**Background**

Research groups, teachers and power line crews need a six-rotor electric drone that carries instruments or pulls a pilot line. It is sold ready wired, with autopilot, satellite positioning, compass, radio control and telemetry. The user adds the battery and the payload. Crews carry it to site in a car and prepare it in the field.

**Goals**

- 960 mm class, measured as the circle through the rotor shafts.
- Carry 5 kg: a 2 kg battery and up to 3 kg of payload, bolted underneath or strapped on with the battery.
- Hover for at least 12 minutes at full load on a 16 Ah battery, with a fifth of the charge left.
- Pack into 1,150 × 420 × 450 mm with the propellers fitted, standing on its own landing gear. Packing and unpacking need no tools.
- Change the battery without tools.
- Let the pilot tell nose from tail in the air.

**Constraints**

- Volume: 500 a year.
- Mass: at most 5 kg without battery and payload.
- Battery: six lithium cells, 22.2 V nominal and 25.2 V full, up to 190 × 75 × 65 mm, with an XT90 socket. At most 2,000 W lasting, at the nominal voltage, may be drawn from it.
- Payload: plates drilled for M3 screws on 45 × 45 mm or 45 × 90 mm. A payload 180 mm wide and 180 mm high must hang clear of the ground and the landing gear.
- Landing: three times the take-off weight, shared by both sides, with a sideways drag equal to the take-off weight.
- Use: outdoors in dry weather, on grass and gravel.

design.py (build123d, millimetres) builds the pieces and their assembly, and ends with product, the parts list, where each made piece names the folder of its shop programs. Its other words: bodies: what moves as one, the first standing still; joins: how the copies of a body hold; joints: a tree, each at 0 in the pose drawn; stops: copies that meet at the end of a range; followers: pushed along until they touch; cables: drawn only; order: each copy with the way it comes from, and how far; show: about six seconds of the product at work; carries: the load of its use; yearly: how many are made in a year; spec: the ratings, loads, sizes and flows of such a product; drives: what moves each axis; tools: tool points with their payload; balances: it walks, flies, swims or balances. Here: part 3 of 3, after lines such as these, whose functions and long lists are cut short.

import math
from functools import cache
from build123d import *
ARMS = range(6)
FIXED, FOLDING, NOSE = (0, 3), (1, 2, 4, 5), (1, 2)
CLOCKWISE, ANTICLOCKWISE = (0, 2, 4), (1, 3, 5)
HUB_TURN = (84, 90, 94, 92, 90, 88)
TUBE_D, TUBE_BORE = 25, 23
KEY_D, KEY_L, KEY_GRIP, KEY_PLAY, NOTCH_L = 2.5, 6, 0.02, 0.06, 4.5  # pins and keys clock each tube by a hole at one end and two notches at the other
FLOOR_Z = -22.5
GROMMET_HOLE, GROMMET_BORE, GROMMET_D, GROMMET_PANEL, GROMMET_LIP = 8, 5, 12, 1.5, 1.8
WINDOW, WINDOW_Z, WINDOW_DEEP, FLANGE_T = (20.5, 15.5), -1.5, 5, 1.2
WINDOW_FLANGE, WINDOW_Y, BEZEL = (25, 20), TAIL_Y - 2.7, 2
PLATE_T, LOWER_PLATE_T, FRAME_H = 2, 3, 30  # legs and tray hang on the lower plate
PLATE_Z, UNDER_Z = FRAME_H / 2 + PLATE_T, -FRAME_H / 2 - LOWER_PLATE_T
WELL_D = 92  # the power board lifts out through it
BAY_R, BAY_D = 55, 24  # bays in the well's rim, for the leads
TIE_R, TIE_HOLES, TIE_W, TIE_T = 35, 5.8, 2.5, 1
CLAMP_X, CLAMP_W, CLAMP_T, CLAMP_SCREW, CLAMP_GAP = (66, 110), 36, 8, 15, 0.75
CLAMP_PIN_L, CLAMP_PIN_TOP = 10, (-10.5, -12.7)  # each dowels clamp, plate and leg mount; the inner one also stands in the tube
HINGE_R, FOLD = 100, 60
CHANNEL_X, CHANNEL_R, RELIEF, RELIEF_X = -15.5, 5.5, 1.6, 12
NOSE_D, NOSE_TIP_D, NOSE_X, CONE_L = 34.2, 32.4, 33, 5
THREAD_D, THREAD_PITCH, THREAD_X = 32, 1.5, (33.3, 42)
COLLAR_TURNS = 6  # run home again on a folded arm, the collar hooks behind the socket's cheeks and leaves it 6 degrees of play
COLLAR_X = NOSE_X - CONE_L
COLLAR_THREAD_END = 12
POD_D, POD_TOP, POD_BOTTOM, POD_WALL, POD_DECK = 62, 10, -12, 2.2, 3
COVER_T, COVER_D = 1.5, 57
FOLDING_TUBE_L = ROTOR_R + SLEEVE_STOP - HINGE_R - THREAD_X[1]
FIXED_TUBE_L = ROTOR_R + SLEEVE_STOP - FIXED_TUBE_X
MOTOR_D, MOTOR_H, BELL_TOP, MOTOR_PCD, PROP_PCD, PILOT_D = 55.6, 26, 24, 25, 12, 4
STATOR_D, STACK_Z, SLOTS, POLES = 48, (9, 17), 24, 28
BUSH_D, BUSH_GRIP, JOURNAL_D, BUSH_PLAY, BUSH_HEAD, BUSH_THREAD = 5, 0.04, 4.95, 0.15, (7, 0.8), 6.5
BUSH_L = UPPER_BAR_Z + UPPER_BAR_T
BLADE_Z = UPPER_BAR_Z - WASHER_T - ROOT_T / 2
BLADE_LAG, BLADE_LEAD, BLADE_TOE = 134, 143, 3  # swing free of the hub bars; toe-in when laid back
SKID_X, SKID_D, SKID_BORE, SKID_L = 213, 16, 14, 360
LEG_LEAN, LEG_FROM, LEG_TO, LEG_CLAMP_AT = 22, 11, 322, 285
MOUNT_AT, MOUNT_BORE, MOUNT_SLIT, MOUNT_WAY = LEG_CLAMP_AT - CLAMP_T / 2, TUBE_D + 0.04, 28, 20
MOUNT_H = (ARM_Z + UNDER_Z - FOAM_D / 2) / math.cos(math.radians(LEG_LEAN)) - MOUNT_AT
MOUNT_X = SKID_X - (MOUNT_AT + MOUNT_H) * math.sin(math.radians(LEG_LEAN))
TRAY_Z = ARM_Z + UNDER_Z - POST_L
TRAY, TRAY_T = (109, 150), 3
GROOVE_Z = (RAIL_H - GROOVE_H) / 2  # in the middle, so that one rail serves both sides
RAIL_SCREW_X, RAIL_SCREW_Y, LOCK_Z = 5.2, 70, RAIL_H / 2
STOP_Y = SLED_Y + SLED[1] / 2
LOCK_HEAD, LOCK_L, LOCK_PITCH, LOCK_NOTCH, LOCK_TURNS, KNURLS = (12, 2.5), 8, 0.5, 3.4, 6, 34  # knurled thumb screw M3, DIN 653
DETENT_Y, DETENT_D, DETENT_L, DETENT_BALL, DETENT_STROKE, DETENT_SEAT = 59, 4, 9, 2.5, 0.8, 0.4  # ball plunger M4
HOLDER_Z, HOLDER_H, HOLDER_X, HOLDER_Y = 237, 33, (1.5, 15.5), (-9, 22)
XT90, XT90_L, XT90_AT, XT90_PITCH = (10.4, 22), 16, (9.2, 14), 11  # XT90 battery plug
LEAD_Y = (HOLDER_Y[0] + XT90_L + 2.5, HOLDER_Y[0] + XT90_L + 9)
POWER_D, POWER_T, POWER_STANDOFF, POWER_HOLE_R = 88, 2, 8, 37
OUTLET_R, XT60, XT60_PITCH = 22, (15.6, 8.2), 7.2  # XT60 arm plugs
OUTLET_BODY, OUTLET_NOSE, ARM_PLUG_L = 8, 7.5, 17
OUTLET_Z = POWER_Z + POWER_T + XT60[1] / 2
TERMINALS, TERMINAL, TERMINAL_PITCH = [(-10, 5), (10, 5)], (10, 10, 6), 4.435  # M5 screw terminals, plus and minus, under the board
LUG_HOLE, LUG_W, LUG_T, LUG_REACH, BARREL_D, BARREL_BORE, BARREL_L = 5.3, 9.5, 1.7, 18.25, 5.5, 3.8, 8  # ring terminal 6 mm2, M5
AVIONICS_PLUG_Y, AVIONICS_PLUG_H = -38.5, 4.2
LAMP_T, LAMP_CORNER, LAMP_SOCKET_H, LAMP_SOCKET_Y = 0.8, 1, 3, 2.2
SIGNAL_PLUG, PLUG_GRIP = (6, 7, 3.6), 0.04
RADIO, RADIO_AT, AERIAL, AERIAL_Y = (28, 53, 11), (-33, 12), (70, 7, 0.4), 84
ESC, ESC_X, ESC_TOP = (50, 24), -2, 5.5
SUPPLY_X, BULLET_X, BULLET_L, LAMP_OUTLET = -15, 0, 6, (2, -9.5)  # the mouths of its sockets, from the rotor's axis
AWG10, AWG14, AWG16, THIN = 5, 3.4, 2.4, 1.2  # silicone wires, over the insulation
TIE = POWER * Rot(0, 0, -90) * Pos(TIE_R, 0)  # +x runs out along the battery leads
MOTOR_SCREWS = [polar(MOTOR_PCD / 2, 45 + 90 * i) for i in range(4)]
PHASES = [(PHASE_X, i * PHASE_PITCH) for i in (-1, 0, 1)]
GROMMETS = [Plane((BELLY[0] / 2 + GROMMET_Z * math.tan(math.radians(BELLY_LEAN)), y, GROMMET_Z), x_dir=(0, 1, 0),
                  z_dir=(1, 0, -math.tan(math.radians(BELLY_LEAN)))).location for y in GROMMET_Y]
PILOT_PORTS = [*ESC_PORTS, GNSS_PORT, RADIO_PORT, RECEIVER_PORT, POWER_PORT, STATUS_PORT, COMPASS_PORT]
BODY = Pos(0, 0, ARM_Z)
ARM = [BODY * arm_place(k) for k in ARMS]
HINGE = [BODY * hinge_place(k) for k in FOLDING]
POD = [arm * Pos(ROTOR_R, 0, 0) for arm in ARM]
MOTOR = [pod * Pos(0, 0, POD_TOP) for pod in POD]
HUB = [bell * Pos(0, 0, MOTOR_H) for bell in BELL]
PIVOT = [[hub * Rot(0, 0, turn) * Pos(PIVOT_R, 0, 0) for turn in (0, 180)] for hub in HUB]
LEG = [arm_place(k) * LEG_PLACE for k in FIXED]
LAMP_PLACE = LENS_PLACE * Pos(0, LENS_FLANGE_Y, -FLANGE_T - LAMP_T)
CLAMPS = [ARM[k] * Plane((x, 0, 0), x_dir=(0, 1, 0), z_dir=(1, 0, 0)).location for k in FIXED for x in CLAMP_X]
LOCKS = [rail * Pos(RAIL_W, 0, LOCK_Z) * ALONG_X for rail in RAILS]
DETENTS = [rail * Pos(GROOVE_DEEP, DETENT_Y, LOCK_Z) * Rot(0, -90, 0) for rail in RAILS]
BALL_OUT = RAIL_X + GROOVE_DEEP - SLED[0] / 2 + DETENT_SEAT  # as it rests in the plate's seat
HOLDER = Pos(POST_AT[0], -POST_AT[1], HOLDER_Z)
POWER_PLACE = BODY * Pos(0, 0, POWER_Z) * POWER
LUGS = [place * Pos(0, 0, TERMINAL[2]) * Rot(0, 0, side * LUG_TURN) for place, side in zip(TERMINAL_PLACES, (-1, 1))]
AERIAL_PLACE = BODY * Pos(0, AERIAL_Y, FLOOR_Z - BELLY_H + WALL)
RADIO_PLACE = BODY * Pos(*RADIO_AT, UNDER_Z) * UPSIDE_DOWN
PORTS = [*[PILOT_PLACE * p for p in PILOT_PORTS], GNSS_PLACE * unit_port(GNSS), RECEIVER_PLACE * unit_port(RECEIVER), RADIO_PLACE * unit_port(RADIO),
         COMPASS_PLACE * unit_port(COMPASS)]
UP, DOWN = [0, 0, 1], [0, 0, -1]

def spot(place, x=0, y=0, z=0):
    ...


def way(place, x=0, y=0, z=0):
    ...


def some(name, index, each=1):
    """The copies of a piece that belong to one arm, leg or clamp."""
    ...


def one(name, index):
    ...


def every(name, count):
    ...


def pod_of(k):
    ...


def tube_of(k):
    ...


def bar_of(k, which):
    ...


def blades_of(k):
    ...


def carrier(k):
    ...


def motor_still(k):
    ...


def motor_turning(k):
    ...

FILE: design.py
def made(folder, material, finish, **more):
    return {"folder": folder, "material": material, "finish": finish, **more}


def bought(name, material, finish, grams, **more):
    return {"bought": name, "material": material, "finish": finish, "grams": grams, **more}


def thread(d, pitch, start, end, male=False):
    return {"male": male, "d": d, "pitch": pitch, "from": list(start), "to": list(end)}


def carbon_tube(d, bore, length, worked=""):
    grams = round(math.pi / 4 * (d * d - bore * bore) * length * 1.55e-3)
    return bought(f"roll-wrapped carbon fibre tube {d} x {bore} x {length:.0f}{worked}", "carbon fibre", "#343436 paint", grams)


ALUMINIUM, NYLON = "aluminium 6061-T6", "PA6-GF30"
LAMINATE = "phenolic laminate"
GLOSS, MATT, CARBON, BLACK, RED = "#0c0d0f plastic", "#24272b plastic", "#343436 plastic", "black anodised", "#b0142e anodised"
OUTRUNNER = "brushless outrunner motor 4808, 370 KV, 24N28P, 22.2 V 33 A, with two 695 bearings"
PLUNGER, KEYED = "ball plunger M4 x 9, slot, steel, 4 to 9 N", ", drilled and notched by its cutter"
# Each screw in an aluminium thread, a pivot bush or a standoff, but the lock screws, is set with medium thread locker; the joins leave that out
SCREWS = {"Shell screw": "ISO7380 M3x25", "Belly screw": "ISO7380 M3x20", "Floor screw": "ISO7380 M4x14", "Pillar screw": "ISO7380 M4x8",
          "Upper plate screw": "ISO7380 M3x8", "Lower plate screw": "ISO7380 M3x8", "Clamp screw": "ISO4762 M3x40", "Pod screw": "ISO7380 M3x16",
          "Cover screw": "ISO7380 M2.5x20", "Motor screw": "ISO7380 M3x8", "Hub screw": "ISO7380 M3x8", "Pivot screw": "ISO4762 M3x6",
          "Hanger screw": "ISO7380 M3x8", "Cap cheek screw": "ISO7380 M3x8", "Base cheek screw": "ISO7380 M3x8", "Leg screw": "ISO7380 M3x25",
          "Tray screw": "ISO7380 M3x8", "Rail screw": "ISO7380 M2.5x8", "Standoff screw": "ISO7380 M3x6", "Board screw": "ISO7380 M3x6",
          "Terminal screw": "ISO7380 M5x8"}

pieces = {
    "Upper shell": made("upper_shell", "PC-ABS", GLOSS),
    "Lower shell": made("lower_shell", "PC-ABS", GLOSS),
    "Lid": made("lid", "PC-ABS", GLOSS),
    "Belly cover": made("belly_cover", "PC-ABS", GLOSS),
    "Lid gasket": made("lid_gasket", "foam", "black rubber"),  # stops drips and rattle; the body is open at its vents, catches and arms
    "Tail window": made("tail_window", "PC", "#d8d8de plastic"),
    "Lower plate": made("lower_plate", LAMINATE, CARBON),
    "Upper plate": made("upper_plate", LAMINATE, CARBON),
    "Controller plate": made("controller_plate", LAMINATE, CARBON),
    "Clamp base": made("clamp_base", ALUMINIUM, BLACK),
    "Clamp cap": made("clamp_cap", ALUMINIUM, BLACK),
    "Hinge socket": made("hinge_socket", ALUMINIUM, BLACK),
    "Arm root": made("arm_root", ALUMINIUM, BLACK, threads=[thread(THREAD_D, THREAD_PITCH, (THREAD_X[0], 0, 0), (THREAD_X[1], 0, 0), True)]),
    "Collar": made("collar", ALUMINIUM, "#30343f anodised", threads=[thread(THREAD_D, THREAD_PITCH, (0, 0, CONE_L), (0, 0, COLLAR_THREAD_END))]),
    "Red pod": made("pod", NYLON, "#8e2433 plastic"),
    "Black pod": made("pod", NYLON, MATT),
    "Pod cover": made("pod_cover", "aluminium 5052-H32", BLACK),
    "Pod lens": made("pod_lens", "PC", "clear"),
    "Red lower hub bar": made("lower_hub_bar", ALUMINIUM, RED),
    "Black lower hub bar": made("lower_hub_bar", ALUMINIUM, BLACK),
    "Red upper hub bar": made("upper_hub_bar", ALUMINIUM, RED),
    "Black upper hub bar": made("upper_hub_bar", ALUMINIUM, BLACK),
    "Pivot bush": made("pivot_bush", "stainless steel 303", "stainless steel", threads=[thread(3, 0.5, (0, 0, BUSH_L), (0, 0, BUSH_L - BUSH_THREAD))]),
    # Blades are weighed and paired to 0.02 g, and each propeller is balanced on the bench
    "Anticlockwise blade": made("anticlockwise_blade", NYLON, "#38393c plastic"),
    "Clockwise blade": made("clockwise_blade", NYLON, "#38393c plastic"),

    "Leg mount": made("leg_mount", ALUMINIUM, BLACK),
    "Leg cheek": made("leg_cheek", LAMINATE, CARBON),
    "Tee half": made("tee_half", NYLON, MATT),
    "Foam sleeve": made("foam_sleeve", "foam", "black rubber"),
    "Skid plug": made("skid_plug", "TPE", "#3a3a3d plastic"),
    "Tray post": made("tray_post", ALUMINIUM, BLACK),
    "Tray base": made("tray_base", LAMINATE, CARBON),
    "Tray rail": made("tray_rail", ALUMINIUM, BLACK),
    "Battery plate": made("battery_plate", LAMINATE, CARBON),
    "Plug holder": made("plug_holder", "PA12", "black plastic"),
    "Compass sleeve": made("compass_sleeve", "PA12", "black plastic"),
    "Power board": made("power_board", "FR4", "black plastic"),
    "Lamp board": made("lamp_board", "FR4", "white plastic"),
    "Status board": made("status_board", "FR4", "white plastic"),
    "Fixed arm tube": carbon_tube(TUBE_D, TUBE_BORE, FIXED_TUBE_L, KEYED),
    "Folding arm tube": carbon_tube(TUBE_D, TUBE_BORE, FOLDING_TUBE_L, KEYED),
    "Leg tube": carbon_tube(TUBE_D, TUBE_BORE, LEG_TO - LEG_FROM, KEYED),
    "Skid tube": carbon_tube(SKID_D, SKID_BORE, SKID_L),
    "Motor base": bought(OUTRUNNER, "aluminium 7075", BLACK, 20, threads=[thread(3, 0.5, (*at, 0), (*at, 6.5)) for at in MOTOR_SCREWS]),
    "Motor stator": bought(OUTRUNNER, "copper on silicon steel", "copper", 60),
    "Motor bell": bought(OUTRUNNER, "aluminium and steel", BLACK, 50,
                         threads=[thread(3, 0.5, (x, 0, MOTOR_H), (x, 0, MOTOR_H - 6)) for x in (PROP_PCD / 2, -PROP_PCD / 2)]),
    "Motor bearing outer ring": bought(OUTRUNNER, "bearing steel", "steel", 1.6),
    "Motor bearing inner ring": bought(OUTRUNNER, "bearing steel", "steel", 0.8),
    "Motor shaft clip": bought(OUTRUNNER, "spring steel", "blackened steel", 0.2),
    "Speed controller": bought("brushless speed controller 40 A, 22.2 V, with heat plate and 5 V output", "FR4 and aluminium", "#1d3f73 plastic", 30),
    "Flight controller": bought("flight controller 5 V 2.5 W with gyroscopes, accelerometers and barometer", "ABS", "#d9661f plastic", 42),
    "Satellite receiver": bought("GNSS receiver 5 V 0.3 W", "ABS", "#d8d8d8 plastic", 16),
    "Compass": bought("three-axis compass module 5 V 0.05 W, I2C", "ABS", "dark grey plastic", 3),
    "Control receiver": bought("2.4 GHz control receiver 5 V 0.3 W, with two whip aerials", "ABS", "dark grey plastic", 8),
    "Telemetry radio": bought("915 MHz telemetry radio 5 V 0.5 W", "ABS", "dark grey plastic", 24),
    "Radio aerial": bought("self-adhesive flat aerial 915 MHz, with coaxial lead", "polyimide", "black plastic", 1),
    "Signal plug": bought("JST-GH plug, keyed", "PA6", "white plastic", 0.2),
    "Battery plug": bought("XT90 plug, male, 90 A", "PA6", "#e6a817 plastic", 8),
    "Battery terminal": bought("board screw terminal M5, 10 x 10, through-hole", "brass", "tin", 4.5, threads=[thread(5, 0.8, (0, 0, TERMINAL[2]), (0, 0, 0))]),
    "Battery lug": bought("bare ring terminal 6 mm2, M5", "copper, tinned", "tin", 2.2),
    "Terminal washer": bought("conical contact washer M5, NF E 25-511 Z, 5.1 x 10 x 1", "stainless spring steel 301", "stainless steel", 0.45),
    "Arm fuse": bought("surface-mount fuse 40 A, quick-acting, 10 x 3 x 3", "ceramic", "white plastic", 0.3),
    "Arm outlet": bought("XT60PW socket, female, 60 A", "PA6", "#e6a817 plastic", 3.5),
    "Arm plug": bought("XT60 plug, male, 60 A", "PA6", "#e6a817 plastic", 3.5),
    "Damper": bought("rubber damper ball 11 x 6 for 2 mm plates", "silicone", "#3a7bd5 rubber", 0.8, flexible=True),
    "Grommet": bought("rubber grommet for an 8 mm hole, 8 x 5, 1.5 mm panel", "rubber", "black rubber", 0.5, flexible=True),
    "Cable tie": bought("nylon cable tie 2.5 wide, cut short", "PA6", "black plastic", 0.15, flexible=True),
    "Cable bush": bought("nylon cable bush for a 14 mm hole, bore 12", "PA6", "black plastic", 0.4),
    "Pillar": bought("aluminium round spacer M4 x 30, threaded, outside 8", "aluminium", BLACK, 3.24, threads=[thread(4, 0.7, (0, 0, 0), (0, 0, FRAME_H))]),
    "Standoff": bought("brass board spacer M3 x 8, tapped through", "brass", "brass", 1.4,
                       threads=[thread(3, 0.5, (0, 0, 0), (0, 0, POWER_STANDOFF))]),
    "Friction ring": {"bought": "ORING 5x1.5"},
    "Blade shim": bought("shim ring 5 x 10 x 0.5, stainless, DIN 988", "stainless steel 304", "stainless steel", 0.23),
    "Pivot washer": {"bought": "ISO7089 M3", "finish": "stainless steel"},
    "Motor washer": {"bought": "ISO7089 M3", "finish": "stainless steel"},
    "Hinge pin": {"bought": "ISO2338 5x8", "finish": "stainless steel"},
    "Tee screw": {"bought": "TAPPING 2.9x13", "finish": "blackened steel"},
    **{f"{name} pin": {"bought": f"ISO2338 {KEY_D}x{length}", "finish": "stainless steel"} for name, length in (("Clamp", CLAMP_PIN_L), ("Root", KEY_L), ("Leg", KEY_L))},
    "Lock screw": bought("knurled thumb screw M3 x 8, DIN 653", "stainless steel 303", "blackened steel", 2.5,
                         threads=[thread(3, LOCK_PITCH, (0, 0, 0), (0, 0, -LOCK_L), True)]),
    "Detent body": bought(PLUNGER, "mild steel", "blackened steel", 0.67, threads=[thread(DETENT_D, 0.7, (0, 0, -DETENT_L), (0, 0, 0), True)]),
    "Detent ball": bought(PLUNGER, "hardened steel", "hardened steel", 0.064),
    "Holder screw": {"bought": "ISO4762 M2.5x22", "finish": "blackened steel"},
    "Holder nut": {"bought": "ISO10511 M2.5", "finish": "blackened steel"},
    "Collar ring": {"bought": "ORING 25x1.5"},
    "Shell insert": {"bought": "INSERT M3x4"},
    "Belly insert": {"bought": "INSERT M3x4"},
    "Pod insert": {"bought": "INSERT M3x6"},
    "Cover insert": {"bought": "INSERT M2.5x5"},
    **{name: {"bought": size, "finish": "stainless steel"} for name, size in SCREWS.items()},
}

bodies, joints, stops, drives = {"frame": ["Lower plate-1"]}, [], [], []
joins = [["Lid gasket-1", "Upper shell-1", "glue"], ["Lid-1", "Upper shell-1", "snap"],
         ["Status board-1", "Tail window-1", "glue"], ["Battery plug-1", "Plug holder-1", "glue"], ["Plug holder-1", "Tray post-4", "clamp"],
         ["Cable tie-1", "Lower plate-1", "tie"], ["Radio aerial-1", "Belly cover-1", "glue"],
         ["Compass-1", "Compass sleeve-1", "glue"], ["Compass sleeve-1", "Leg tube-2", "glue"],
         *[[copy, "Power board-1", "solder"] for copy in every("Battery terminal", 2)],
         # These four sit on double-sided foam tape, and peel off
         ["Flight controller-1", "Controller plate-1", "glue"], ["Satellite receiver-1", "Upper plate-1", "glue"],
         ["Control receiver-1", "Upper plate-1", "glue"], ["Telemetry radio-1", "Lower plate-1", "glue"],
         # The knurled inserts, here and in the pods, are melted in with a hot tip
         *[[copy, "Upper shell-1", "press"] for copy in every("Shell insert", 8)],
         *[[copy, "Lower shell-1", "press"] for copy in every("Belly insert", 4)],
         *[[copy, plate, "snap"] for copy in every("Damper", 4) for plate in ("Upper plate-1", "Controller plate-1")]]
SOCKETED = ["Flight controller-1"] * len(PILOT_PORTS) + ["Satellite receiver-1", "Control receiver-1", "Telemetry radio-1", "Compass-1"]
joins += [[one("Signal plug", i), unit, "press"] for i, unit in enumerate(SOCKETED)]  # plugged in and latched


def blades_laid_back(k):
    """Both blades of a propeller turned in along its arm."""
    return {f"blade {k + 1}a": 180 - HUB_TURN[k] + BLADE_TOE, f"blade {k + 1}b": -HUB_TURN[k] - BLADE_TOE}


for i, k in enumerate(FOLDING):
    n, root, socket = k + 1, one("Arm root", i), one("Hinge socket", i)
    collar, ring, key = one("Collar", i), one("Collar ring", i), one("Root pin", i)
    bodies[f"arm {n}"] = [root, tube_of(k), key]
    bodies[f"collar {n}"] = [collar, ring]
    joins += [[tube_of(k), root, "glue"], [key, root, "press"], *[[copy, socket, "press"] for copy in [one("Cable bush", i), *some("Hinge pin", i, 2)]]]
    joints += [{"name": f"fold {n}", "type": "hinge", "on": "frame", "moves": f"arm {n}", "at": spot(HINGE[i]), "axis": way(HINGE[i], z=1),
                "range": [0, FOLD], "holds_by": [collar, socket],  # run home, the collar locks the spread arm and catches the folded one
                "after": {f"collar {n}": 360 * COLLAR_TURNS, **blades_laid_back(k), **blades_laid_back(0 if k in (1, 5) else 3)}},
               {"name": f"collar {n}", "type": "screw", "on": f"arm {n}", "moves": f"collar {n}", "at": spot(HINGE[i], COLLAR_X),
                "axis": way(HINGE[i], x=1), "pitch": THREAD_PITCH, "range": [0, 360 * COLLAR_TURNS], "comes_out": True, "holds_by": [ring, tube_of(k)]}]
    stops += [{"joint": f"fold {n}", "at": 0, "between": [root, socket]}, {"joint": f"fold {n}", "at": FOLD, "between": [root, one("Pillar", i)]}]

for k in ARMS:
    n, pod = k + 1, pod_of(k)
    bodies[carrier(k)] += [pod, *some("Pod insert", k, 2), *some("Pod screw", k, 2), one("Pod lens", k), one("Lamp board", k), one("Pod cover", k),
                           one("Speed controller", k), *motor_still(k),
                           *[c for name in ("Cover screw", "Cover insert", "Motor screw", "Motor washer") for c in some(name, k, 4)]]
    bodies[f"rotor {n}"] = [*motor_turning(k), bar_of(k, "lower"), bar_of(k, "upper"),
                            *[c for name in ("Hub screw", "Pivot screw", "Pivot bush", "Friction ring", "Blade shim", "Pivot washer") for c in some(name, k, 2)]]
    joins += [[pod, tube_of(k), "clamp"], *[[copy, pod, "press"] for copy in some("Pod insert", k, 2) + some("Cover insert", k, 4)],
              *[[copy, bar_of(k, "lower"), "press"] for copy in some("Pivot bush", k, 2)],
              [one("Pod lens", k), pod, "glue"], [one("Lamp board", k), one("Pod lens", k), "glue"],  # a bead of silicone, which peels off
              [one("Speed controller", k), one("Pod cover", k), "glue"],  # thermal tape
              [one("Arm fuse", k), "Power board-1", "solder"],
              [one("Arm outlet", k), "Power board-1", "solder"],
              [one("Arm plug", k), one("Arm outlet", k), "press"]]  # plugged in, held by its sprung pins
    joints.append({"name": f"rotor {n}", "type": "hinge", "on": carrier(k), "moves": f"rotor {n}", "at": spot(MOTOR[k]), "axis": DOWN if k in CLOCKWISE else UP})
    # Direct drive. The propeller takes 0.33 N m in hover (1.5 kg at 4,000 rpm) and 0.87 N m at full thrust (4 kg at 6,490 rpm, 33 A).
    drives.append({"joint": f"rotor {n}", "by": [one("Motor base", k), one("Motor bell", k)], "rated": 0.5, "peak": 0.95, "speed": 6490 * 6, "brake": False})
    for side, blade, pivot, ring in zip("ab", blades_of(k), PIVOT[k], some("Friction ring", k, 2)):
        bodies[f"blade {n}{side}"] = [blade]
        joints.append({"name": f"blade {n}{side}", "type": "hinge", "on": f"rotor {n}", "moves": f"blade {n}{side}", "at": spot(pivot, z=BLADE_Z),
                       "axis": UP, "range": [-BLADE_LEAD, BLADE_LAG] if k in CLOCKWISE else [-BLADE_LAG, BLADE_LEAD], "holds_by": [ring, blade]})

for i in range(len(CLAMPS)):
    joins += [[one("Clamp pin", i), one("Clamp base", i), "press"], *[[one(half, i), one("Fixed arm tube", i // 2), "clamp"] for half in ("Clamp base", "Clamp cap")]]
for i in range(2):
    joins += [[one("Leg mount", i), one("Leg tube", i), "clamp"], [one("Leg pin", i), one("Leg mount", i), "press"]]
    joins += [[half, one(name, i), "glue"] for half in some("Tee half", i, 2) for name in ("Leg tube", "Skid tube")]
    joins += [[copy, one("Skid tube", i), "press"] for name in ("Foam sleeve", "Skid plug") for copy in some(name, i, 2)]

bodies["battery plate"], followers = ["Battery plate-1"], []
joints.append({"name": "battery plate", "type": "slide", "on": "frame", "moves": "battery plate", "at": [0, 0, TRAY_Z + LOCK_Z], "axis": [0, -1, 0],
               "range": [0, STOP_Y + TRAY[1] / 2], "comes_out": True, "holds_by": ["Detent ball-1", "Battery plate-1"],
               "after": {f"lock {n}": 360 * LOCK_TURNS for n in (1, 2)}})
stops.append({"joint": "battery plate", "at": 0, "between": ["Battery plate-1", "Tray rail-1"]})
for i, (lock, detent) in enumerate(zip(LOCKS, DETENTS)):
    n = i + 1
    bodies[f"lock {n}"], bodies[f"ball {n}"] = [one("Lock screw", i)], [one("Detent ball", i)]
    joints += [{"name": f"lock {n}", "type": "screw", "on": "frame", "moves": f"lock {n}", "at": spot(lock), "axis": way(lock, z=1), "pitch": LOCK_PITCH,
                "range": [0, 360 * LOCK_L / LOCK_PITCH], "comes_out": True},
               {"name": f"ball {n}", "type": "slide", "on": "frame", "moves": f"ball {n}", "at": spot(detent), "axis": way(detent, z=-1),
                "range": [round(BALL_OUT - DETENT_STROKE, 2), round(BALL_OUT, 2)]}]
    followers.append({"joint": f"ball {n}", "between": [one("Detent ball", i), "Battery plate-1"], "toward": -1})


def put(copies, source=None, travel=30):
    step = {"put": [copies] if isinstance(copies, str) else copies}
    return {**step, "from": source, "travel": travel} if source else step


def group(name, steps, source, travel):
    return [{"group": name, "steps": steps}, put("@" + name, source, travel)]


def folding_arm_steps(i):
    hinge, (upper, lower) = HINGE[i], some("Hinge pin", i, 2)
    out = way(hinge, x=1)
    return group(f"folding arm {i + 1}", [
        put(one("Hinge socket", i)), put(one("Cable bush", i), way(hinge, x=-1), 10), put(one("Arm root", i), out, 50),
        put(upper, way(hinge, z=1), 12), put(lower, way(hinge, z=-1), 12),
        put(one("Folding arm tube", i), out, 40), put(one("Root pin", i), DOWN, 10),
        *group(f"collar {i + 1}", [put(one("Collar", i)), put(one("Collar ring", i), way(hinge, x=-1), 20)], out, 325)], UP, 45)


def pod_steps(k):
    """The cover comes last: it hangs 25 below the pod while its controller is plugged to the arm, the motor and the lamp."""
    pod = POD[k]
    return [*group(f"pod {k + 1}", [
        put(pod_of(k)), put(some("Pod insert", k, 2), way(pod, y=-1), 10), put(some("Cover insert", k, 4), UP, 10),
        put(motor_still(k) + motor_turning(k), UP, 20), put(some("Motor washer", k, 4), DOWN), put(some("Motor screw", k, 4), DOWN),
        *group(f"lamp {k + 1}", [put(one("Pod lens", k)), put(one("Lamp board", k), way(pod, x=-1), 10)], DOWN, 20)], way(pod, x=1), 45),
        put(some("Pod screw", k, 2), way(pod, y=1), 20),
        *group(f"cover {k + 1}", [put(one("Pod cover", k)), put(one("Speed controller", k), UP, 10)], DOWN, 25), put(some("Cover screw", k, 4), DOWN, 25)]


def leg_steps(i):
    leg, (outer, inner) = LEG[i], some("Tee half", i, 2)
    ahead, back, up, down, inward = way(leg, y=1), way(leg, y=-1), way(leg, z=1), way(leg, z=-1), way(leg, x=-1)
    ends = [put(copy, side, travel) for name, travel in (("Foam sleeve", 115), ("Skid plug", 20)) for copy, side in zip(some(name, i, 2), (ahead, back))]
    compass = group("compass", [put("Compass sleeve-1"), put("Compass-1", up, 25), put(one("Signal plug", len(PORTS) - 1), up, 4)], down, 55)
    shank = group("left shank", [put("Leg tube-2"), *compass], inward, 30) if i else [put("Leg tube-1", inward)]
    return [*group(f"leg {i + 1}", [
        put(outer), put(one("Skid tube", i), inward), *shank, put(inner, inward),
        put(some("Tee screw", 2 * i, 2), way(leg, x=1), 15), put(some("Tee screw", 2 * i + 1, 2), inward, 15), *ends], down, 50),
        put(one("Leg cheek", 2 * i + 1), back, 15), put(some("Base cheek screw", i, 4), back, 15),
        put(one("Leg cheek", 2 * i), ahead, 15), put(some("Cap cheek screw", i, 2) + some("Leg screw", i, 2), ahead)]


def propeller_steps(k):
    return [*group(f"propeller {k + 1}", [
        put(bar_of(k, "lower")), put(some("Pivot bush", k, 2), DOWN, 20), put(some("Friction ring", k, 2), UP, 15), put(blades_of(k), UP, 20),
        put(some("Blade shim", k, 2), UP, 10), put(bar_of(k, "upper"), UP, 10), put(some("Pivot washer", k, 2), UP, 10),
        put(some("Pivot screw", k, 2), UP, 15)], UP, 15), put(some("Hub screw", k, 2), UP, 25)]


order = [
    put("Lower plate-1"), put(every("Tray post", 4), DOWN), put(every("Hanger screw", 4), UP, 20),
    put(every("Standoff", 4), UP, 15), put(every("Standoff screw", 4), DOWN, 15),
    *[step for i in range(4) for step in group(f"clamp {i + 1}", [put(one("Clamp base", i)), put(one("Clamp pin", i), DOWN, 12)], UP, 20)],
    *[step for i in range(4) for step in folding_arm_steps(i)],
    put(every("Pillar", 4), UP, 35), put(every("Lower plate screw", 12), DOWN, 15),
    put(every("Fixed arm tube", 2), UP), put(every("Clamp cap", 4), UP),
    put("Upper plate-1", UP, 20), put(every("Upper plate screw", 12) + every("Pillar screw", 4), UP),
    *group("hull", [put("Lower shell-1"), put(every("Belly insert", 4), DOWN, 10)], DOWN, 140), put(every("Floor screw", 4), DOWN, 20),
    *[step for i in range(2) for step in group(f"mount {i + 1}", [put(one("Leg mount", i)), put(one("Leg pin", i), way(LEG[i], y=1), 10)], DOWN, 20)],
    put(every("Clamp screw", 8), UP, 45),
    *group("power", [put("Power board-1"), put(every("Arm fuse", 6), UP, 15), put(every("Arm outlet", 6), UP, 15), put(every("Battery terminal", 2), DOWN, 15)], UP, 45), put(every("Board screw", 4), UP),
    *[put(one("Arm plug", k), way(ARM[k], x=1), OUTLET_NOSE + 0.5) for k in ARMS],
    put(every("Battery lug", 2), DOWN, 20), put(every("Terminal washer", 2), DOWN, 20), put(every("Terminal screw", 2), DOWN, 20),
    {**put("Cable tie-1"), "in_place": "tied"},
    put(every("Damper", 4), UP, 15), put("Controller plate-1", UP, 15), put(["Flight controller-1", "Satellite receiver-1", "Control receiver-1"], UP, 15),
    put("Telemetry radio-1", DOWN, 15),
    *[put(one("Signal plug", i), way(place, x=1), 4) for i, place in enumerate(PORTS[:-1])],
    *[step for k in ARMS for step in pod_steps(k)],
    *group("window", [put("Tail window-1"), put("Status board-1", [0, 1, 0], 10)], UP, 35),
    *group("deck", [put("Upper shell-1"), put(every("Shell insert", 8), DOWN, 10), put("Lid gasket-1", UP, 15)], UP, 50), put(every("Shell screw", 8), DOWN, 35),
    *group("belly", [put("Belly cover-1"), put(every("Grommet", 2), UP, 15), put("Radio aerial-1", UP, 20)], DOWN, 115), put(every("Belly screw", 4), DOWN, 25),
    *[step for i in range(2) for step in leg_steps(i)],
    *group("inlet", [put("Plug holder-1"), put("Battery plug-1", [0, -1, 0], 35)], [1, 0, 0], 15),
    put(every("Holder screw", 2), [0, -1, 0], 25), put(every("Holder nut", 2), [0, 1, 0], 8),
    *group("tray", [put("Tray base-1"), put(every("Tray rail", 2), UP, 10), put(every("Rail screw", 4), DOWN, 12), put("Battery plate-1", [0, -1, 0], 150),
                    *[put(copies, way(lock, z=1), 12) for i, lock in enumerate(LOCKS)
                      for copies in ([one("Detent body", i), one("Detent ball", i)], one("Lock screw", i))]], DOWN, 20),
    put(every("Tray screw", 4), DOWN, 12),
    put("Lid-1", UP),
    *[step for k in ARMS for step in propeller_steps(k)],
]


def lead(d, colour, *legs, aside=(0, 0, 0)):
    """A cable from legs of (body, place, points); each point is (x, y, z) and the cable's heading there, in that place."""
    return {"d": d, "finish": f"{colour} plastic",
            "through": [[body, spot(Pos(*aside) * place, *at), way(place, *heading)] for body, place, points in legs for at, heading in points]}


def twin(*legs, across=(1, 0, 0), colour="red"):
    """A thin lead and its return, side by side."""
    return [lead(THIN, core, *legs, aside=[side * 0.55 * THIN * v for v in across]) for core, side in ((colour, 1), ("black", -1))]


OUT, BACK, RISE, DROP = (1, 0, 0), (-1, 0, 0), (0, 0, 1), (0, 0, -1)
ESC_Z, LOOP_X, LOOP_Y, LOOP_Z = POD_BOTTOM + COVER_T + ESC_TOP, 6, 13, 3.3  # a loop in each phase lead lets the pod's cover down by 25
PLUG_BACK = SIGNAL_PLUG[0] / 2
SLACK = 6.5  # the leads wave in their tube: enough for the fold, and for lowering a pod's cover
BEND_X = 10  # the leads bend between this far before the hinge pin and this far behind it


def through_arm(k, y, z, end_y, end_z):
    """From the mouth of an arm, through its hinge if it has one, to its speed controller."""
    waves = [((x, y, z + SLACK * (-1) ** i), OUT) for i, x in enumerate(range(-275, -100, 30))]
    inside = [(carrier(k), POD[k], [*waves, ((-70, y, z), OUT), ((SUPPLY_X, end_y, end_z), OUT)])]
    if k in FIXED:
        return [("frame", ARM[k], [((CLAMP_X[0] + 15, y, z), OUT)]), *inside]
    return [("frame", ARM[k], [((HINGE_R + x, y, z), OUT) for x in (CHANNEL_X - 4, -BEND_X)]),
            (carrier(k), ARM[k], [((HINGE_R + x, y, z), OUT) for x in (BEND_X, 40)]), *inside]


def from_port(index):
    return "frame", PORTS[index], [((PLUG_BACK, 0, 0), OUT)]


def to_port(index):
    return "frame", PORTS[index], [((PLUG_BACK, 0, 0), BACK)]


# Rails and leads:
# - 22.2 V (25.2 V full), 50 A in hover at 9.1 kg, 90 A lasting: XT90 plug, two 10 AWG leads, M5 terminals, power board.
#   Plug, holder, leads, grommets and lugs are made up on the bench and bolted on from below.
#   The flight controller reads the board's shunt and holds the pack to the plug's 90 A, which lifts 14 kg. Single rotors take their 33 A to steer;
#   a step to full throttle on all six, 200 A, is cut back within a second and warms the leads by 7 K.
#   It trims full throttle to 22.2 V over the pack's voltage, so that a fresh pack turns no rotor past 6,490 rpm.
#   The six-cell pack, with its two straps and its anti-spark XT90 socket, is the user's; that plug is the isolator.
#   The stop is the radio's disarm switch, which ends the pulses to all six controllers.
# - each motor, 33 A at most: quick 40 A fuse on the power board, XT60 outlet, two 14 AWG leads through the arm, 40 A controller,
#   three phase leads. No encoder and no brake.
# - 5 V, 3 A: 2 A fuse and step-down converter on the power board to the flight controller, which watches the pack's voltage
#   and lands before it is flat; from there to the satellite receiver, the compass, the control receiver, the radio and the status board.
# - 5 V, 20 mA: each speed controller to the lamp board of its pod. One pulse lead from the flight controller to each controller.
# The flight controller's leads to the power board, the receivers, the compass, the radio and the status board have up to six cores, drawn as two
# The bullets and small plugs in which the leads end at the speed controllers and the boards, and the one that parts the compass's lead
# inside its leg mount, are left out
cables = []
for k in ARMS:
    for colour, y in (("red", XT60_PITCH / 2), ("black", -XT60_PITCH / 2)):
        start = ("frame", ARM[k], [((OUTLET_R + OUTLET_BODY + ARM_PLUG_L, y, OUTLET_Z), OUT)])
        cables.append(lead(AWG14, colour, start, *through_arm(k, y * 0.6, -1.5, y, ESC_Z + 2.5)))
    dive = ((WELL_D / 2 - 5, 0, PLATE_Z), (0.35, 0, -1)) if k in FIXED else ((BAY_R + 3, 0, PLATE_Z), (0.8, 0, -1))
    across = way(ARM[k], y=1)
    cables += twin(from_port(k), ("frame", ARM[k], [dive]), *through_arm(k, 0, 3, 0, ESC_Z + 5.5), across=across, colour="white")
    for x, y in PHASES:
        cables.append(lead(AWG16, "black", (carrier(k), POD[k], [
            ((x, y, POD_TOP + STACK_Z[0] - 2), DROP), ((x, y, POD_TOP + 1), DROP), ((x + 7.5, y + 3, LOOP_Z), (1, 0.4, 0)),
            ((LOOP_X, y + LOOP_Y, LOOP_Z), OUT), ((LOOP_X + 3 * AWG16, y + LOOP_Y / 2, (LOOP_Z + ESC_Z + 2) / 2), (0, -LOOP_Y, ESC_Z + 2 - LOOP_Z)),
            ((LOOP_X, y, ESC_Z + 2), BACK), ((BULLET_X, y, ESC_Z + 2), BACK)])))
    cables += twin((carrier(k), POD[k], [((*LAMP_OUTLET, ESC_Z + 2), OUT), ((8, -15.5, -1.5), (0, -1, 0.2)), ((1, -22, 0.5), (-1, 0, 0.2)),
                                         ((-6, -16, 2.5), (0, 1, 0.1)), ((1, -10, LOOP_Z), (1, 0.1, 0)), ((14, -6, 0.5), (1, 0.8, -0.5))]),
                   (carrier(k), POD[k] * LAMP_PLACE, [((0, LAMP_SOCKET_Y, -LAMP_SOCKET_H), RISE)]), across=UP)


def through_belly(i, side):
    """From outside a grommet, past the cable tie and up into the lower plate's window, to its lug."""
    return [("frame", BODY * Pos(0, 0, FLOOR_Z) * GROMMETS[i], [((0, 0, GROMMET_LIP), DROP), ((0, 0, -GROMMET_PANEL - GROMMET_LIP), DROP)]),
            ("frame", BODY * Pos(0, 0, UNDER_Z - AWG10 / 2) * TIE, [((-TIE_W / 2, side * AWG10 / 2, 0), BACK)]),
            ("frame", LUGS[i], [((LUG_REACH, 0, BARREL_D / 2), BACK)])]


cables += [
    lead(AWG10, "red", ("frame", HOLDER, [((XT90_AT[0], LEAD_Y[0], XT90_AT[1] + XT90_PITCH / 2 + 2.25), RISE), ((XT90_AT[0], LEAD_Y[0], HOLDER_H), RISE)]),
         ("frame", BODY, [((74, -39, -48), RISE), ((69, -39, -35), (-0.8, 0, 0.9))]), *through_belly(0, -1)),
    lead(AWG10, "black", ("frame", HOLDER, [((XT90_AT[0], LEAD_Y[1] + 2, XT90_AT[1] - XT90_PITCH / 2), (0, 1, 0.5))]),
         ("frame", BODY, [((73, -21, -80), (0.4, 0, 0.9)), ((79, -24, -66), (0.3, -0.2, 0.9)), ((74, -25, -41), (-0.6, 0, 1))]), *through_belly(1, 1)),
    *twin(from_port(6), to_port(12)),
    *twin(from_port(8), to_port(13)),
    *twin(from_port(7), ("frame", BODY, [((-22, 55, PLATE_Z), (-0.2, 0.2, -1)), ((-23, 55.5, 0), DROP), ((-27, 54, UNDER_Z + 1), (-0.3, -0.3, -1))]), to_port(14),
          across=(0.7, 0, 0.7)),
    lead(THIN, "black", ("frame", RADIO_PLACE, [((10, -RADIO[1] / 2, RADIO[2] - 3.5), (0, -1, 0))]),  # coaxial, slack for lowering the belly cover
         ("frame", BODY, [((-10, 50, -30), (1, 0, -0.2)), ((20, 48, -33), OUT), ((20, 64, -33), BACK), ((8, 66, -34), (-1, 0.3, -0.1))]),
         ("frame", AERIAL_PLACE, [((0, -AERIAL[1] / 2, AERIAL[2] + THIN / 2), (0, 1, 0))])),
    *twin(from_port(9), ("frame", BODY, [((32, -15, PLATE_Z + 6), (0.1, -0.3, -1))]),
          ("frame", POWER_PLACE, [((0, AVIONICS_PLUG_Y, POWER_T + AVIONICS_PLUG_H), DROP)]), across=(0, 1, 0)),
    *twin(from_port(10), ("frame", BODY, [((-23, -56, PLATE_Z), (0, -0.3, -1)), ((-12, -76, 4), (0.6, -1, -0.2)),
                                          ((0, FLANGE_T + LAMP_T + LAMP_SOCKET_H - WINDOW_Y, WINDOW_Z), (0, -1, 0))])),
    *twin(from_port(11), ("frame", BODY, [((-33, 15, PLATE_Z + 5), (-0.2, 0.3, -1)), ((-42, 22, 5), (-1, 0.4, -0.8)), ((-72, 24, -8), (-1, 0, -0.2)),
                                          ((-MOUNT_X, 9, -12.7), (0, -1, -0.35))]),
          ("frame", LEG[1], [((0, -3, MOUNT_AT + MOUNT_H - 2), DROP), ((0, 0, MOUNT_AT), DROP)]), to_port(15)),
]

ROTORS = [f"rotor {k + 1}" for k in ARMS]
product = {
    "name": "Six-rotor flight platform",
    "yearly": 500,
    "pieces": pieces,
    "bodies": bodies,
    "joins": joins,
    "joints": joints,
    "stops": stops,
    "followers": followers,
    "drives": drives,
    "tools": [{"on": "Battery plate-1", "at": [0, 0, TRAY_Z + GROOVE_Z + PLATE_T], "payload_kg": 5}],  # 2 kg of battery and 3 kg of load
    "carries": [{"on": ["Battery plate-1"], "newtons": 50}],
    "balances": True,
    "cables": cables,
    "order": order,
    "show": [{"move": {name: 2160 for name in ROTORS}, "seconds": 2.5, "steady": True},
             {"move": {**{name: turn for k in ARMS for name, turn in blades_laid_back(k).items()},
                       **{f"collar {k + 1}": 360 * COLLAR_TURNS for k in FOLDING}}, "seconds": 1.5},
             {"move": {f"fold {k + 1}": FOLD for k in FOLDING}, "seconds": 1.5},
             {"move": {f"collar {k + 1}": 0 for k in FOLDING}, "seconds": 0.7}],
    "spec": {"grams": 4100, "volts": 22.2, "watts": 2000,
             # Full thrust, on a fixed and on a folding arm; the pulls of a hub's two blades cancel each other.
             "loads": [{"on": one("Motor bell", k), "newtons": 40, "way": UP, "at": spot(HUB[k])} for k in (FIXED[0], FOLDING[0])]},
}
